Any oil that passes the last trap in our cryopump helium compressors freezes in the cold head.
We need a replaceable adsorber cartridge for that last position: a sealed, upright canister of activated charcoal with two ports.

1. Volume is 2,000 a year. Works cost is at most 180 euros without the helium.
2. It holds at least 1.8 litres of charcoal granules, 2.4 mm and up. Gas speed in the bed is at most 0.15 m/s at 5 g/s, 21 bar absolute and 50 °C.
3. The charcoal stays packed in transport and service, and no dust leaves. Arriving oil drops must not flood it.
4. Design pressure is 28 bar, with wall stress at most half of yield. Each unit is gas tested at 31 bar.
5. Pressure drop is at most 0.3 bar at that flow.
6. It fits within 400 mm height and 165 mm diameter, ports excepted; the base may reach 210 mm. Mass is at most 8.5 kg.
7. Four M8 bolts hold it, on a 171 mm circle at 14, 149, 194 and 329 degrees, counter-clockwise from the outlet seen from above. It must turn 5 degrees either way.
8. The inlet is 47 mm above the base at 270 degrees. The outlet is at 323 mm and 0 degrees, through a 26 mm hole in a 3 mm panel. Both end 115 mm from the axis.
9. Both ports take our half-inch self-sealing hose: 1-20 UNEF nut, 47.5 Nm, with a fixed stem reaching 7.7 mm inside the port. Each hose may load its port with 400 N downward.
10. It arrives vacuum dried at 90 °C and charged with helium to 14 bar. It is changed with two spanners, without letting air into the loop.
11. Gas is at 10 to 50 °C.
12. The maker is a steel fabricator with lathes. It can pay for two large forming tools and has no paint oven.

The designer's answer:

## What the gas and the compressor fix

At 21 bar and 50 °C helium weighs 3.13 kg/m³, so 5 g/s is 1.6 litres/s. At 0.15 m/s the bed needs at least 107 cm² of area. The ports stand 276 mm apart, and everything that cleans the gas must fit between them.

The loads are 28 bar inside, 400 N on each port end, the tightening torque of the couplings, and the force that keeps the charcoal packed. I set that force at 300 N.

## Which vessel fits between the ports

| Option | At the brief's limits | Result |
|---|---|---|
| 4 inch pipe, 114.3 x 3.6 | 0.18 m/s; 1.8 litres stand 200 mm high | too fast |
| 6 inch pipe, 168.3 | wider than 165 mm before any cap is added | too wide |
| Two drawn half-shells | blank about 335 mm for a 140 mm punch, ratio 2.4 | needs redraws and more tools |
| Pipe of 141 x 3.4, two equal caps | 0.11 m/s; 2.0 litres stand 142 mm high | chosen |
| The same in stainless steel | dearer metal; the inside only meets dry helium and oil | loses on price |

Hoop stress in the pipe is 2.8 x 68.8 / 3.4 = 57 MPa.

The caps lap 25 mm over the pipe. A butt seam would need closer fit-up and could drop its root into a clean vessel. Each pipe end is turned to 139.4 mm, and the cap's rim stops on the shoulder, which sets the port spacing. The rim stands 3.4 mm above the pipe, enough for a full fillet. At 28 bar each cap pulls 43 kN. A fillet with 3.4 and 6 mm legs has a 2.96 mm throat, so it bears 43,000 / (443 x 2.96) = 33 MPa.

The port hole is 18 mm and fills the straight skirt between the lap and the knuckle. The bottom dome is also the oil sump: oil can stand about 29 mm deep before it reaches the inlet bore.

## Keeping two litres of granules still

A coil spring with a sliding plate could press the bed, but glass wool is needed anyway to catch the mist. One 60 mm pad packed to 25 mm does both jobs. If its force follows the cube of its density, it keeps (25 / 26.4)³ = 85% after the bed settles 1%, and 47% after 5%. Its behaviour when soaked in oil must be tested.

From bottom to top the packing is:

- a perforated plate against the pipe's end
- the wool
- the charcoal
- two 6 mm felts, cut 139 mm wide for the 134.2 mm bore and squeezed 10%
- a second perforated plate

The plates' 2 mm holes hold back the smallest granule.

Tacking the upper plate at its rim would scorch the felt. It therefore has four tabs whose tips are tacked 44 mm higher. The closing seam is 55 mm above the felt. I estimate a wall temperature of 120 °C at the felt during that weld, still to be tested.

## A valve that never sees the welding arc

A one-piece welded port would heat its rubber and plating. I split it: an adapter is welded to the cap, and a coupling body is screwed on cold at up to 61 Nm. That torque gives about 61 / (0.2 x 0.0222) = 13.7 kN. The adapter's neck, 20.3 mm with a 13 mm bore, then bears 72 MPa. An O-ring round the neck seals the joint with 20% squeeze.

In each body a spring pushes a poppet outward against a 90 degree cone. Rubber seals, and a metal land stops it. The nose sits 4 mm inside the mouth, so the hose stem lifts it 3.7 mm. A shoulder stops it at 5.5 mm.

During drying, the atmosphere pushes the poppet inward with 0.101 x 189 mm² = 19 N. The spring has 1.4 mm wire, an 11 mm mean diameter and four active coils, so about 6.3 N/mm. Compressed 4.4 mm, it holds with 28 N.

The gas passes 74 mm² round the head, and about the same through the retainer's holes with the spring standing on them. The dynamic head there is ½ x 3.13 x 21.7² = 740 Pa.

## What 2,000 a year and two large tools allow

The tools go to the cap, used twice, and to the foot. The other steel pieces use standard tooling.

| Piece | Material | Process and what it asks |
|---|---|---|
| Shell | mild steel S235 | sawn pipe; turned ends remove its tolerance |
| Cap, 2 | pressure vessel steel P355, 4 mm | one draw, then trimmed and pierced; ratio about 1.6 |
| Foot | steel DC01, 2 mm | pressed and pierced; sloping wall, 4 mm inner radii |
| Plates, 2 | steel DC01, 2 mm | turret punched; tabs bent on a brake |
| Adapter, 2 | structural steel S355 | turned; weldable grade |
| Coupling body, 2 | free-cutting steel 11SMnPb30, zinc plated | turned from hexagon bar; seat and bore in one chucking |
| Retainer, 2 | free-cutting steel 11SMnPb30, zinc plated | turned, reamed, drilled |
| Poppet, 2 | stainless steel 304 | turned; tip rolled over |
| Poppet seal, 2 | rubber CR | moulded onto the poppet |
| Spring, 2 | stainless steel 304 | coiled |
| Felt pad, 2; face gasket, 2 | felt; rubber CR | die cut |
| Label | PET | die cut |

Charcoal, glass wool and the 19.5 x 1.5 mm O-rings are bought.

## Order: hot work first, rubber last

1. In a jig, weld an adapter to each cap and the foot to the lower cap.
2. Tack the lower plate to the pipe; weld the pipe into the lower cap; clean and dry.
3. Load the wool, vibrate in the charcoal, lay in the felts.
4. Press the upper plate down with 300 N and tack its tabs.
5. Weld on the upper cap with its port a quarter turn from the lower one.
6. Put spring and retainer on each poppet, roll the tip, load the bodies, fit the O-rings, torque the bodies on.
7. Fit the face gaskets, proof test, bake under vacuum, purge, charge and leak test.
8. Mask the couplings, paint wet, label. A charged vessel could not go through a paint oven anyway.

## Check against the brief

1. **Cost:** not costed; pieces, welding and testing must be priced against the 180 euros before release. Plain steel, one cap tool and turret-punched plates serve it.
2. **Charcoal and speed:** met; 2.0 litres and 0.11 m/s.
3. **Packing, dust, oil:** to be tested. The felt is not backed at the upper plate's four tab notches; if dust gets out there, a mesh disc must be added under the plate.
4. **Pressure:** met in the plain pipe, 57 MPa against 117. The caps, and the bending beside their offset lap welds, are to be tested, but first worked out by finite elements. The pull of 43,000 / 443 = 97 N/mm acts 3.1 mm off the pipe's middle: if the pipe bore it alone, it would bend at 6 x 97 x 3.1 / 3.4² = 156 MPa, over the limit. If the shared stress is still too high, the pipe must be thicker. The usual dished-end formula gives 2.8 x 176 x 1.53 / 8 = 94 MPa at the knuckle, against 177. However, the 180 mm crown is flatter than that formula's range, which ends at the cap's own diameter. The 31 bar test is to be done on each unit.
5. **Pressure drop:** to be tested; the valve passages use little of it.
6. **Size and mass:** met; 363 mm high, 148 mm across the caps, 188 mm across the foot, 7.5 kg.
7. **Bolts:** met; four 9 mm slots on the 171 mm circle, centred on the brief's angles, give 6 degrees either way against 5. A ring spanner's end 22 mm wide clears the caps by 0.6 mm; at the bolt beside the outlet it goes in from the side, below that port.
8. **Port positions:** met as drawn; 47.1 mm high at 270 degrees and 323.1 mm at 0, both ending 115 mm from the axis. The outlet has only 0.3 mm a side in the panel and no height adjustment, so the welding jig must hold its height to 0.2 mm. If the first welded units stray further, the buyer must be asked for a wider hole.
9. **Hose:** thread and 3.7 mm lift met. Under 400 N the adapter's neck bends at 20 MPa; the cap wall round it and the thin foot are to be tested. So is the nut's 47.5 Nm, as only 1.1 mm of metal lies between the thread's root and the gasket's groove.
10. **Dry, charged, changed without air:** the spring holds 28 N against 19 N. Leakage and changeover are to be tested. The hose nut and the body's hexagon take the two spanners; at the outlet the hexagon lies behind the panel and must be reached from inside. A socket for the foot's bolts would be one tool too many, so the body's spanner is a special one: 1 1/8 inch at one end, and at the other a 13 mm ring for the M8 heads, at most 22 mm wide outside. It is a service tool, kept from one change to the next and not packed with each cartridge; it isn't in the model yet. Its swing between the foot and the panel must be tried.
11. **Temperature:** seals to be tested at 10 and 50 °C.
12. **Maker:** met; two large forming tools and wet paint.

The welded vessel cannot be refilled. It is vented and scrapped after use, the price of having no flange to leak.

design.py (build123d, millimetres) builds the pieces and their assembly, and ends with product, the parts list, where each made piece names the folder of its shop programs. Its other words: bodies: what moves as one, the first standing still; joins: how the copies of a body hold; joints: a tree, each at 0 in the pose drawn; stops: copies that meet at the end of a range; springs: their two ends; order: each copy with the way it comes from, and how far; show: about six seconds of the product at work; stands: false if it is held, hung or bolted down; mounted: what a wall, door or bench holds; set: formed after fitting; part_of: the larger machine; yearly: how many are made in a year; spec: the ratings, loads, sizes and flows of such a product; fills: oil, gas, sand, potting or vacuum in a vessel, not drawn.

FILE: design.py
"""Oil adsorber for a helium compressor: a welded charcoal canister with two self-sealing couplings."""
from math import acos, cos, degrees, hypot, radians, sin, sqrt, tan

from build123d import *


# Shell and caps
SHELL_D, SHELL_L = 141, 258  # pipe from 140.2 to 143 serves, and so 5 inch schedule 10 at its limits
SHELL_WALL = 3.4  # 57 MPa hoop stress at 28 bar
SHELL_BORE = SHELL_D - 2 * SHELL_WALL
LAP, LAP_D, LAP_GAP = 25, 139.4, 0.2  # the pipe's ends are turned, and each cap's rim stops on the shoulder
LAP_LEAD, LEAD_ANGLE = 2, 20
CAP_T, SKIRT_H, KNUCKLE_R, CROWN_R = 4, 43, 22, 180
CAP_R = LAP_D / 2 + LAP_GAP + CAP_T  # the square rim stands one wall above the pipe, for a full fillet
KNUCKLE_ANGLE = degrees(acos((CAP_R - KNUCKLE_R) / (CROWN_R - KNUCKLE_R)))
CAP_H = SKIRT_H + CROWN_R - (CROWN_R - KNUCKLE_R) * sin(radians(KNUCKLE_ANGLE))
PORT_FROM_RIM = 34
PORT_HOLE_D = 18  # between the lap and the knuckle

# Foot
FOOT_D, FOOT_T, FOOT_H = 188, 2, 15
FOOT_CONE_R, FOOT_SLOPE, FOOT_BEND_R = 74, 55, 4
FOOT_SEAT_D = 104  # the dome rests in this opening
SLOT_CIRCLE_D, SLOT_W, SLOT_ARC = 171, 9, 12  # for M8 or 5/16 inch bolts; a socket 22 across passes the caps
SLOT_ANGLES = [a + side for side in (0, 180) for a in (-31, 14)]

# Packing
PLATE_T = 2  # 55 MPa with the packing force spread over it
PLATE_D = 137.5  # the lower plate lies against the pipe's faced end
UPPER_PLATE_D = SHELL_BORE - 2.5  # enters the smallest pipe, and backs the felt out to the wall
PERF_D, PERF_PITCH, PERF_FIELD_R = 2, 4.5, 55  # the smallest granule is 2.4
TAB_ANGLES = range(45, 360, 90)
TAB_W, TAB_L, TAB_BEND, TAB_BEND_R = 10, 40, 88, 2  # the tips lean on the wall, and are tacked far from the felt
TAB_ROOT = UPPER_PLATE_D / 2 - TAB_BEND_R - PLATE_T - 0.35  # the bends lie inside the rim
RELIEF_ROOT, RELIEF_W = TAB_ROOT - PLATE_T / 2, PLATE_T
WOOL_FREE, WOOL_H = 60, 25  # the bed's spring: it keeps four fifths of its force if the bed settles 1%
BED_H = 142  # vibrated until it sinks no further, before it is pressed
FELT_D = 139  # seals at the wall of the largest pipe, 137 inside
FELT_T, FELT_SQUEEZE = 6, 0.6

LABEL_H, LABEL_R, LABEL_Z = 133, 6, 190
LABEL_W = 94
LABEL_T = 0.3
LABEL_WRAP = degrees(2 * LABEL_W / (SHELL_D + LABEL_T))

# Heights above the floor
DOME_Z = FOOT_H - CROWN_R + sqrt(CROWN_R**2 - (FOOT_SEAT_D / 2) ** 2)
LOWER_RIM_Z = DOME_Z + CAP_H
SHELL_Z = LOWER_RIM_Z - LAP
UPPER_RIM_Z = SHELL_Z + SHELL_L - LAP
WOOL_Z = SHELL_Z
BED_Z = WOOL_Z + WOOL_H
FELT_ZS = [BED_Z + BED_H - FELT_SQUEEZE + i * FELT_T for i in range(2)]
UPPER_PLATE_Z = FELT_ZS[-1] + FELT_T - FELT_SQUEEZE  # 55 under the closing seam, which warms the wall here to 120 C

# Couplings: z runs outward from the shoulder where body and adapter meet
SHOULDER_R = 80  # from the vessel's axis
PITCH = 1.27
UNION_THREAD_D = 25.4  # 1-20 UNEF, takes the union nut of a dash 8 self-sealing hose half
ADAPTER_THREAD_D = 22.225  # 7/8-20 UNEF

BOSS_D, BOSS_L = 25.4, 2.5
COLLAR_D, COLLAR_LAND = 30, 0.5  # the flared foot bears on the cap; the bead round it is left out
COLLAR_Z = CAP_R - SHOULDER_R
STUB_D, ADAPTER_BACK = PORT_HOLE_D - 0.2, CAP_T - COLLAR_Z  # centres the adapter in the cap's wall
SPIGOT_L = 9.5  # four turns engage: 54 MPa of shear at 61 Nm
ORING_BORE, ORING_CORD, NECK_D, NECK_L = 19.5, 1.5, 20.3, 2.1  # 4% stretch, 20% squeeze
ADAPTER_BORE, FLARE_D, FLARE_L = 13, 18.6, 5
THREAD_CHAMFER, STUB_CHAMFER = 0.9, 0.5

BODY_L, TAIL_L, UNION_THREAD_Z = 35, 5, 13
HEX_AF, HEX_CORNER_D, HEX_L, HEX_CHAMFER = 28.6, 31.8, 5, 0.5  # 1 1/8 inch spanner
HEX_FACE_D, HEX_END, BODY_FILLET = HEX_AF - 0.4, TAIL_L + HEX_L, 1.2
GLAND_D, GLAND_L, GLAND_LEAD = 22.7, 3.7, 1.4  # opens to 23.7 for a ring of 23.3
NECK_END = GLAND_LEAD + NECK_L  # the O-ring's groove lies beyond the lead-in
GROOVE_WALL_D = GLAND_D - 0.2
INNER_THREAD_Z, CORE_D, CHAMBER_D = 9.8, 20.9, 20
MOUTH_D, MOUTH_DEPTH, THROAT_D, THROAT_L = 20.6, 2.1, 14.5, 3.1
GASKET_D, GASKET_BORE, GASKET_T = 21.6, 17.5, 1.5
GASKET_Z = BODY_L - MOUTH_DEPTH
SEAT_Z = GASKET_Z - THROAT_L  # a 90 degree seat starts here

RETAINER_D, RETAINER_T, HUB_D, HUB_L, GUIDE_D = 20.7, 2, 7, 4, 4
WINDOW_D, WINDOW_CIRCLE_D, WINDOWS = 4.5, 14.2, 6
SPRING_Z = SPIGOT_L + RETAINER_T
STEP_Z = SPRING_Z + 0.3  # the body bottoms on the shoulder, not on the retainer

NOSE_Z, NOSE_D = BODY_L - 4, 14
LIFT, STROKE = 3.7, 5.5  # the hose half bottoms at LIFT, well before the poppet meets its stop
NOSE_T, HEAD_D, HEAD_T, PILOT_D = 0.8, 17.5, 3.5, 8.6  # 100 MPa in the head's rim at 28 bar
SEAL_D, SEAL_BORE, SEAL_W, SEAL_PROUD = 15.5, 12, 1.5, 0.35
STEM_D, POPPET_L, STAKE_D, STAKE_T = GUIDE_D - 0.1, 27, 4.8, 0.5
TIP_BORE, TIP_DEPTH, DRILL_POINT = 3, 1, 140  # the hollow tip rolls over at 2.5 kN, which the stem bears
SPRING_D, SPRING_WIRE, SPRING_COILS = 12.4, 1.4, 4  # 620 MPa when coupled
SPRING_FREE = 20.4  # 28 N shut; vacuum pulls 19 N
SPRING_L = NOSE_Z - HEAD_T - SPRING_Z
PILOT_END = HEAD_T + SPRING_L - STROKE
TIP_CONE = TIP_BORE / 2 / tan(radians(DRILL_POINT / 2))
SEAL_END = NOSE_T + SEAL_W
LAND_R = THROAT_D / 2 + SEAT_Z - NOSE_Z + SEAL_END  # the head's metal cone meets the seat from here
LAND_END = SEAL_END + HEAD_D / 2 - LAND_R

# Half sections of the turned pieces, (radius, z)
LEAD_SLOPE = tan(radians(LEAD_ANGLE))
SHELL_END = [(LAP_D / 2 - LAP_LEAD * LEAD_SLOPE, 0), (LAP_D / 2, LAP_LEAD), (LAP_D / 2, LAP), (SHELL_D / 2, LAP)]
ADAPTER_OUTSIDE = [
    (ADAPTER_THREAD_D / 2 - THREAD_CHAMFER, SPIGOT_L), (ADAPTER_THREAD_D / 2, SPIGOT_L - THREAD_CHAMFER),
    (ADAPTER_THREAD_D / 2, NECK_END), (GROOVE_WALL_D / 2, GLAND_LEAD), (GROOVE_WALL_D / 2, 0), (BOSS_D / 2, 0),
    (BOSS_D / 2, -BOSS_L), (COLLAR_D / 2, COLLAR_Z + COLLAR_LAND)]
ADAPTER_STUB = [
    (COLLAR_D / 2, COLLAR_Z), (STUB_D / 2, COLLAR_Z), (STUB_D / 2, STUB_CHAMFER - ADAPTER_BACK),
    (STUB_D / 2 - STUB_CHAMFER, -ADAPTER_BACK)]
ADAPTER_INSIDE = [(ADAPTER_BORE / 2, -ADAPTER_BACK), (ADAPTER_BORE / 2, SPIGOT_L - FLARE_L), (FLARE_D / 2, SPIGOT_L)]
BODY_TAIL = [(BOSS_D / 2, 0), (BOSS_D / 2, TAIL_L), (HEX_FACE_D / 2, TAIL_L), (HEX_CORNER_D / 2, TAIL_L + HEX_CHAMFER)]
BODY_INSIDE = [
    (GLAND_D / 2 + GLAND_LEAD * LEAD_SLOPE, 0), (GLAND_D / 2, GLAND_LEAD), (GLAND_D / 2, GLAND_L),
    (CORE_D / 2, GLAND_L + PITCH / 2), (CORE_D / 2, STEP_Z), (CHAMBER_D / 2, STEP_Z),
    (CHAMBER_D / 2, SEAT_Z - (CHAMBER_D - THROAT_D) / 2), (THROAT_D / 2, SEAT_Z), (THROAT_D / 2, BODY_L)]
POPPET_OUTSIDE = [
    (STEM_D / 2, -POPPET_L), (STEM_D / 2, -PILOT_END), (PILOT_D / 2, -PILOT_END), (PILOT_D / 2, -HEAD_T),
    (HEAD_D / 2, -HEAD_T), (HEAD_D / 2, -LAND_END), (LAND_R, -SEAL_END), (NOSE_D / 2, -SEAL_END), (NOSE_D / 2, 0)]

PERFORATIONS = [
    (x, y) for row in range(-15, 16) for col in range(-15, 16)
    if hypot(x := (col + row % 2 / 2) * PERF_PITCH, y := row * PERF_PITCH * cos(radians(30))) < PERF_FIELD_R]

INLET = Pos(0, -SHOULDER_R, LOWER_RIM_Z - PORT_FROM_RIM) * Rot(90, 0, 0)
OUTLET = Pos(SHOULDER_R, 0, UPPER_RIM_Z + PORT_FROM_RIM) * Rot(0, 90, 90)
PORTS = {1: INLET, 2: OUTLET}
HEX_CLOCK = -14  # where the hexagons come to rest when torqued
ON_BASE = (Align.CENTER, Align.CENTER, Align.MIN)


def dome(inset=0):
    """The solid form of a cap, so far inside its outer face; the rim is at z = 0."""
    with BuildPart() as form:
        with BuildSketch(Plane.XZ):
            with BuildLine():
                skirt = Polyline((0, CAP_H - inset), (0, 0), (CAP_R - inset, 0), (CAP_R - inset, SKIRT_H))
                knuckle = JernArc(skirt @ 1, (0, 1), KNUCKLE_R - inset, KNUCKLE_ANGLE)
                TangentArc(knuckle @ 1, skirt @ 0, tangent=knuckle % 1)
            make_face()
        revolve()
    return form.part


def make_cap():
    with BuildPart() as cap:
        add(dome())
        add(dome(CAP_T), mode=Mode.SUBTRACT)
        with BuildSketch(Plane.XZ), Locations((0, PORT_FROM_RIM)):
            Circle(PORT_HOLE_D / 2)
        extrude(amount=SHELL_D, mode=Mode.SUBTRACT)
    return cap.part


def ring(outside, bore, height):
    with BuildPart() as part:
        with BuildSketch():
            Circle(outside / 2)
            if bore:
                Circle(bore / 2, mode=Mode.SUBTRACT)
        extrude(amount=height)
    return part.part


def make_shell():
    far_end = [(r, SHELL_L - z) for r, z in SHELL_END[::-1]]
    with BuildPart() as shell:
        with BuildSketch(Plane.XZ):
            Polygon((SHELL_BORE / 2, 0), *SHELL_END, *far_end, (SHELL_BORE / 2, SHELL_L), align=None)
        revolve()
    return shell.part


def dish(rise, radius):
    """All that lies under the foot's underside (rise 0) or its upper side (rise FOOT_T)."""
    toe = FOOT_CONE_R + rise * tan(radians(FOOT_SLOPE / 2))
    brow = toe - (FOOT_H - FOOT_T) / tan(radians(FOOT_SLOPE))
    top = FOOT_H - FOOT_T + rise
    with BuildPart() as form:
        with BuildSketch(Plane.XZ) as section:
            Polygon((0, -FOOT_H), (radius, -FOOT_H), (radius, rise), (toe, rise), (brow, top), (0, top), align=None)
            fillet(section.vertices().sort_by_distance((toe, rise))[0], FOOT_BEND_R + FOOT_T - rise)
            fillet(section.vertices().sort_by_distance((brow, top))[0], FOOT_BEND_R + rise)
        revolve()
    return form.part


def bolt_slot():
    """One slot of the foot, on the x axis."""
    with BuildSketch() as slot:
        SlotArc(Edge.make_circle(SLOT_CIRCLE_D / 2, start_angle=-SLOT_ARC / 2, end_angle=SLOT_ARC / 2), SLOT_W)
    return slot.sketch


def make_foot():
    slot = bolt_slot()
    with BuildPart() as foot:
        add(dish(FOOT_T, FOOT_D / 2))
        add(dish(0, FOOT_D / 2), mode=Mode.SUBTRACT)
        with BuildSketch():
            Circle(FOOT_SEAT_D / 2)
            for angle in SLOT_ANGLES:
                add(slot, rotation=angle)
        extrude(amount=FOOT_H, mode=Mode.SUBTRACT)
    return foot.part


def perforated_disc(d):
    holes = [Pos(x, y) * Wire.make_circle(PERF_D / 2) for x, y in PERFORATIONS]
    with BuildPart() as plate:
        extrude(Face(Wire.make_circle(d / 2), holes), amount=PLATE_T)
    return plate.part


def make_perforated_plate():
    return perforated_disc(PLATE_D)


def make_upper_plate():
    """A perforated plate with four tabs bent up from its rim."""
    with BuildPart() as tab:
        with BuildSketch(Plane.XZ):
            with BuildLine():
                bend = JernArc((TAB_ROOT, PLATE_T / 2), (1, 0), TAB_BEND_R + PLATE_T / 2, TAB_BEND)
                Line((RELIEF_ROOT, PLATE_T / 2), bend @ 0)
                PolarLine(bend @ 1, TAB_L, TAB_BEND)
            trace(line_width=PLATE_T)
        extrude(amount=TAB_W / 2, both=True)
    with BuildPart() as plate:
        add(perforated_disc(UPPER_PLATE_D))
        with PolarLocations(RELIEF_ROOT + TAB_L / 2, len(TAB_ANGLES), TAB_ANGLES[0]):
            Box(TAB_L, TAB_W + 2 * RELIEF_W, PLATE_T, align=ON_BASE, mode=Mode.SUBTRACT)
        with PolarLocations(0, len(TAB_ANGLES), TAB_ANGLES[0]):
            add(tab.part)
    return plate.part


def make_glass_wool():
    return ring(SHELL_BORE, 0, WOOL_H)  # an oversize porous pad, drawn as the room that it fills


def make_charcoal_bed():
    return ring(SHELL_BORE, 0, BED_H)  # loose granules, drawn as the room that they fill


def make_felt_pad():
    return ring(FELT_D, 0, FELT_T)  # squeezed 10% in place, drawn as cut


def make_label():
    """The film as it lies on the shell, centred on +x."""
    with BuildPart() as label:
        with BuildSketch(Plane.XZ.rotated((0, 0, -LABEL_WRAP / 2))), Locations(((SHELL_D + LABEL_T) / 2, 0)):
            Rectangle(LABEL_T, LABEL_H)
        revolve(revolution_arc=LABEL_WRAP)
        for side in (-1, 1):  # rounded corners
            with BuildSketch(Plane.YZ.rotated((0, 0, side * LABEL_WRAP / 2))):
                Rectangle(2 * LABEL_R, 2 * LABEL_H)
                with Locations((-side * LABEL_W / 2, 0)):
                    RectangleRounded(LABEL_W, LABEL_H, LABEL_R, mode=Mode.SUBTRACT)
            extrude(amount=SHELL_D, mode=Mode.SUBTRACT)
    return label.part


def make_adapter():
    with BuildPart() as adapter:
        with BuildSketch(Plane.XZ):
            Polygon(*ADAPTER_OUTSIDE, *ADAPTER_STUB, *ADAPTER_INSIDE, align=None)
        revolve()
        with Locations((0, 0, GLAND_LEAD)):
            add(ring(BOSS_D, NECK_D, NECK_L), mode=Mode.SUBTRACT)
    return adapter.part


def make_coupling_body():
    radius, corner, flat = UNION_THREAD_D / 2, HEX_CORNER_D / 2, HEX_FACE_D / 2
    with BuildPart() as body:
        with BuildSketch(Plane.XZ) as section:
            Polygon(
                *BODY_TAIL, (corner, HEX_END - HEX_CHAMFER), (flat, HEX_END), (radius, HEX_END),
                (radius, BODY_L - THREAD_CHAMFER), (radius - THREAD_CHAMFER, BODY_L), *BODY_INSIDE[::-1], align=None)
            fillet(section.vertices().sort_by_distance((radius, HEX_END))[0], BODY_FILLET)
        revolve()
        with BuildSketch():
            RegularPolygon(HEX_AF / 2, 6, major_radius=False)
        extrude(amount=BODY_L, mode=Mode.INTERSECT)
        Cylinder(ADAPTER_THREAD_D / 2, INNER_THREAD_Z, align=ON_BASE, mode=Mode.SUBTRACT)
        with Locations((0, 0, GASKET_Z)):  # mouth, and the gasket's groove behind its lip
            Cylinder(MOUTH_D / 2, MOUTH_DEPTH, align=ON_BASE, mode=Mode.SUBTRACT)
            Cylinder(GASKET_D / 2, GASKET_T, align=ON_BASE, mode=Mode.SUBTRACT)
    return body.part


def make_retainer():
    with BuildPart() as retainer:
        Cylinder(RETAINER_D / 2, RETAINER_T, align=ON_BASE)
        with Locations((0, 0, -HUB_L)):
            Cylinder(HUB_D / 2, HUB_L, align=ON_BASE)
        Hole(GUIDE_D / 2)
        with PolarLocations(WINDOW_CIRCLE_D / 2, WINDOWS):
            Hole(WINDOW_D / 2)
    return retainer.part


def make_poppet(staked=True):
    """The nose is at z = 0. The stem's hollow tip is rolled over once spring and retainer are on."""
    end_d = STAKE_D if staked else STEM_D
    with BuildPart() as poppet:
        with BuildSketch(Plane.XZ):
            Polygon((0, 0), (0, -POPPET_L), *POPPET_OUTSIDE, align=None)
        revolve()
        with Locations((0, 0, -SEAL_END)):
            add(ring(HEAD_D, SEAL_BORE, SEAL_W), mode=Mode.SUBTRACT)
        with BuildSketch(Plane.XY.offset(STAKE_T - POPPET_L)):
            Circle(end_d / 2)
        extrude(amount=-STAKE_T * (STAKE_D**2 - TIP_BORE**2) / (end_d**2 - TIP_BORE**2))
        with Locations((0, 0, TIP_DEPTH - POPPET_L)):
            Cylinder(TIP_BORE / 2, POPPET_L, rotation=(180, 0, 0), align=ON_BASE, mode=Mode.SUBTRACT)
            Cone(TIP_BORE / 2, 0, TIP_CONE, align=ON_BASE, mode=Mode.SUBTRACT)
    return poppet.part


def make_poppet_seal():
    """Bonded in the poppet's groove. Its cone stands proud of the metal one, with room behind it to bulge."""
    with BuildPart() as seal:
        with BuildSketch(Plane.XZ):
            Polygon(
                (SEAL_BORE / 2, -SEAL_END), (SEAL_D / 2, -SEAL_END), (SEAL_D / 2, LAND_R - SEAL_D / 2 + SEAL_PROUD - SEAL_END),
                (LAND_R + SEAL_PROUD - SEAL_W, -NOSE_T), (SEAL_BORE / 2, -NOSE_T), align=None)
        revolve()
    return seal.part


def make_spring():
    return ring(SPRING_D, SPRING_D - 2 * SPRING_WIRE, SPRING_L)


def make_face_gasket():
    return ring(GASKET_D, GASKET_BORE, GASKET_T)


def make_o_ring():
    with BuildPart() as o_ring:
        Torus((NECK_D + ORING_CORD) / 2, ORING_CORD / 2)  # as stretched in its groove
    return o_ring.part


if __name__ == "__main__":
    cap, felt = make_cap(), make_felt_pad()
    ports = PORTS.values()
    assembly = Compound(children=[
        Pos(0, 0, SHELL_Z) * make_shell(),  # Shell-1
        Pos(0, 0, LOWER_RIM_Z) * Rot(0, 180, 0) * cap,  # Cap-1
        Pos(0, 0, UPPER_RIM_Z) * Rot(0, 0, 90) * cap,  # Cap-2
        Pos(0, 0, 0) * make_foot(),  # Foot-1
        Pos(0, 0, WOOL_Z - PLATE_T) * make_perforated_plate(),  # Perforated plate-1
        Pos(0, 0, WOOL_Z) * make_glass_wool(),  # Glass wool-1
        Pos(0, 0, BED_Z) * make_charcoal_bed(),  # Charcoal bed-1
        *[Pos(0, 0, z) * felt for z in FELT_ZS],  # Felt pad
        Pos(0, 0, UPPER_PLATE_Z) * make_upper_plate(),  # Upper plate-1
        Pos(0, 0, LABEL_Z) * make_label(),  # Label-1
        *[port * make_adapter() for port in ports],  # Adapter
        *[port * Pos(0, 0, NECK_END - NECK_L / 2) * make_o_ring() for port in ports],  # O-ring
        *[port * Rot(0, 0, HEX_CLOCK) * make_coupling_body() for port in ports],  # Coupling body
        *[port * Pos(0, 0, SPIGOT_L) * make_retainer() for port in ports],  # Retainer
        *[port * Pos(0, 0, SPRING_Z) * make_spring() for port in ports],  # Spring
        *[port * Pos(0, 0, NOSE_Z) * make_poppet() for port in ports],  # Poppet
        *[port * Pos(0, 0, NOSE_Z) * make_poppet_seal() for port in ports],  # Poppet seal
        *[port * Pos(0, 0, GASKET_Z) * make_face_gasket() for port in ports],  # Face gasket
    ])


def on_port(n, z):
    return list((PORTS[n] * Pos(0, 0, z)).position)


def port_way(n, sign=1):
    return [round(v) for v in PORTS[n].z_axis.direction * sign]


def thread(male, d, start, end):
    return {"male": male, "d": d, "pitch": PITCH, "from": [0, 0, start], "to": [0, 0, end]}


def coupling_order(n):
    out, back = port_way(n), port_way(n, -1)
    return [
        {"group": f"valve {n}", "steps": [
            {"put": [f"Poppet-{n}"]},
            {"put": [f"Poppet seal-{n}"], "from": out, "travel": 5},  # moulded in the groove, not pushed on
            {"put": [f"Spring-{n}"], "from": back, "travel": 25},
            {"put": [f"Retainer-{n}"], "from": back, "travel": 15}]},  # then the stem is staked
        {"group": f"coupling {n}", "steps": [
            {"put": [f"Coupling body-{n}"]},
            {"put": [f"@valve {n}"], "from": back, "travel": 35}]},
        {"put": [f"O-ring-{n}"], "from": out, "travel": 15},
        {"put": [f"@coupling {n}"], "from": out, "travel": 20},  # screwed on to 61 Nm once the seam is cold
        {"put": [f"Face gasket-{n}"], "from": out, "travel": 10}]  # folded in past the lip


PAINT = "#565d68 paint"
DESIGN_BAR, PACKING_N, HOSE_N = 28, 300, 400
VALVES = {1: "inlet", 2: "outlet"}
PLATES = {"Perforated plate-1": -1, "Upper plate-1": 1}  # the way in which the packing pushes each

product = {
    "name": "Helium compressor adsorber",
    "yearly": 2000,
    "part_of": "cryopump helium compressor",
    "pieces": {
        "Shell": {"folder": "shell", "material": "mild steel S235", "finish": PAINT},
        "Cap": {"folder": "cap", "material": "pressure vessel steel P355", "finish": PAINT},
        "Foot": {"folder": "foot", "material": "steel DC01", "finish": PAINT},
        "Adapter": {"folder": "adapter", "material": "structural steel S355", "finish": PAINT,
                    "threads": [thread(True, ADAPTER_THREAD_D, SPIGOT_L, NECK_END)]},
        "Perforated plate": {"folder": "perforated_plate", "material": "steel DC01", "finish": "steel"},
        "Upper plate": {"folder": "upper_plate", "material": "steel DC01", "finish": "steel"},
        "Glass wool": {"bought": f"glass wool filter pad 140 x {WOOL_FREE}, {SHELL_BORE:g} x {WOOL_H} as packed",
                       "material": "glass wool", "finish": "white felt", "grams": 50},
        "Charcoal bed": {"bought": "activated charcoal filter granules, 6 to 8 mesh, dried, 2 litres",
                         "material": "activated charcoal", "finish": "black", "grams": 980},
        "Felt pad": {"folder": "felt_pad", "material": "felt", "finish": "white felt"},
        "Label": {"folder": "label", "material": "PET", "finish": "white plastic"},
        "Coupling body": {"folder": "coupling_body", "material": "free-cutting steel 11SMnPb30", "finish": "zinc steel",
                          "threads": [thread(True, UNION_THREAD_D, BODY_L, UNION_THREAD_Z),
                                      thread(False, ADAPTER_THREAD_D, GLAND_L, INNER_THREAD_Z)]},
        "Retainer": {"folder": "retainer", "material": "free-cutting steel 11SMnPb30", "finish": "zinc steel"},
        "Poppet": {"folder": "poppet", "material": "stainless steel 304", "finish": "stainless steel", "set": True},
        "Poppet seal": {"folder": "poppet_seal", "material": "rubber CR", "finish": "black rubber"},
        "Spring": {"folder": "spring", "material": "stainless steel 304", "finish": "stainless steel"},  # hard drawn
        "Face gasket": {"folder": "face_gasket", "material": "rubber CR", "finish": "black rubber"},
        "O-ring": {"bought": f"ORING {ORING_BORE}x{ORING_CORD}", "material": "rubber CR"},
    },
    "bodies": {"vessel": ["Shell-1"], **{f"{v} poppet": [f"Poppet-{n}", f"Poppet seal-{n}"] for n, v in VALVES.items()}},
    "joins": [
        ["Foot-1", "Cap-1", "weld"],  # MIG stitches from below
        # Gas-tight MIG fillets, 3.4 by 6 at 500 J/mm: 33 MPa on the throat at 28 bar; the beads are left out
        *[[f"Cap-{n}", "Shell-1", "weld"] for n in PORTS],
        *[[f"Adapter-{n}", f"Cap-{n}", "weld"] for n in PORTS],  # gas-tight TIG fillet, with a copper chill on the thread
        *[[plate, "Shell-1", "weld"] for plate in PLATES],  # four TIG tacks each: on the rim, on the tabs' tips
        *[[f"Poppet seal-{n}", f"Poppet-{n}", "overmould"] for n in PORTS],
        ["Label-1", "Shell-1", "glue"],
    ],
    "joints": [{"name": v, "type": "slide", "on": "vessel", "moves": f"{v} poppet", "at": on_port(n, SPRING_Z),
                "axis": port_way(n, -1), "range": [0, STROKE]} for n, v in VALVES.items()],
    "stops": [{"joint": v, "at": at, "between": [f"Poppet-{n}", f"{piece}-{n}"]}
              for n, v in VALVES.items() for at, piece in ((0, "Coupling body"), (STROKE, "Retainer"))],
    "springs": [{"copy": f"Spring-{n}", "from": ["vessel", on_port(n, SPRING_Z)],
                 "to": [f"{v} poppet", on_port(n, SPRING_Z + SPRING_L)]} for n, v in VALVES.items()],
    "order": [  # all steel is degreased and dried; a welding jig holds the foot square and the ports a quarter turn apart
        {"put": ["Foot-1"]},
        {"put": ["Cap-1"], "from": [0, 0, 1], "travel": 30},
        {"put": ["Adapter-1"], "from": port_way(1), "travel": 30},
        {"group": "barrel", "steps": [
            {"put": ["Shell-1"]},
            {"put": ["Perforated plate-1"], "from": [0, 0, -1], "travel": 30}]},
        {"put": ["@barrel"], "from": [0, 0, 1], "travel": 30},
        {"put": ["Glass wool-1"], "from": [0, 0, 1], "travel": SHELL_L},
        {"put": ["Charcoal bed-1"], "from": [0, 0, 1], "travel": SHELL_L},  # dried at 150 C; poured, not slid in
        {"put": ["Felt pad-1"], "from": [0, 0, 1], "travel": 100},
        {"put": ["Felt pad-2"], "from": [0, 0, 1], "travel": 100},
        {"put": ["Upper plate-1"], "from": [0, 0, 1], "travel": 100},  # tacked under the packing force
        {"group": "head", "steps": [
            {"put": ["Cap-2"]},
            {"put": ["Adapter-2"], "from": port_way(2), "travel": 30}]},
        {"put": ["@head"], "from": [0, 0, 1], "travel": 30},
        *coupling_order(1),
        *coupling_order(2),
        # Gas proof test at 31 bar, vacuum bake at 90 C, three helium purges, charge and leak test; only then the paint
        {"put": ["Label-1"], "from": [1, 0, 0], "travel": 30},
    ],
    "show": [
        {"move": {"inlet": LIFT}, "seconds": 1.5}, {"move": {"outlet": LIFT}, "seconds": 1.5},
        {"move": {"outlet": 0}, "seconds": 1.5}, {"move": {"inlet": 0}, "seconds": 1.5}],
    "fills": [{"in": "Shell-1", "of": "helium", "litres": 4}],  # 99.9995% pure, charged to 14 bar
    "stands": False, "mounted": ["Foot-1"],  # bolted to the compressor's base
    "spec": {
        "size": [None, None, 363], "grams": 7500, "bar": DESIGN_BAR, "range_c": [10, 50], "bake_c": 90,
        "meets": ["helium", "compressor oil"],
        "wetted": ["Shell-1", "Glass wool-1", "Charcoal bed-1", *PLATES, *[f"{piece}-{n}" for n in PORTS for piece in (
            "Cap", "Adapter", "Felt pad", "Coupling body", "Retainer", "Poppet",
            "Poppet seal", "Spring", "Face gasket", "O-ring")]],
        "mates": [*[[f"Coupling body-{n}", "1-20 UNEF", on_port(n, BODY_L), port_way(n)] for n in PORTS],
                  ["Foot-1", f"PCD {SLOT_CIRCLE_D}"]],  # two pairs of slots, not evenly spaced holes
        "loads": [{"in": "Shell-1", "bar": DESIGN_BAR}, *[{"in": f"Cap-{n}", "bar": DESIGN_BAR} for n in PORTS],
                  *[{"on": plate, "newtons": PACKING_N, "way": [0, 0, way]} for plate, way in PLATES.items()],
                  *[{"on": f"Coupling body-{n}", "newtons": HOSE_N, "way": [0, 0, -1], "at": on_port(n, BODY_L)} for n in PORTS]],
        "flows": [{"of": "helium", "bar": DESIGN_BAR, "in": on_port(1, GASKET_Z), "out": on_port(2, GASKET_Z),
                   "open": {"inlet": LIFT, "outlet": LIFT}, "shut": {"inlet": 0, "outlet": 0}}],
    },
}
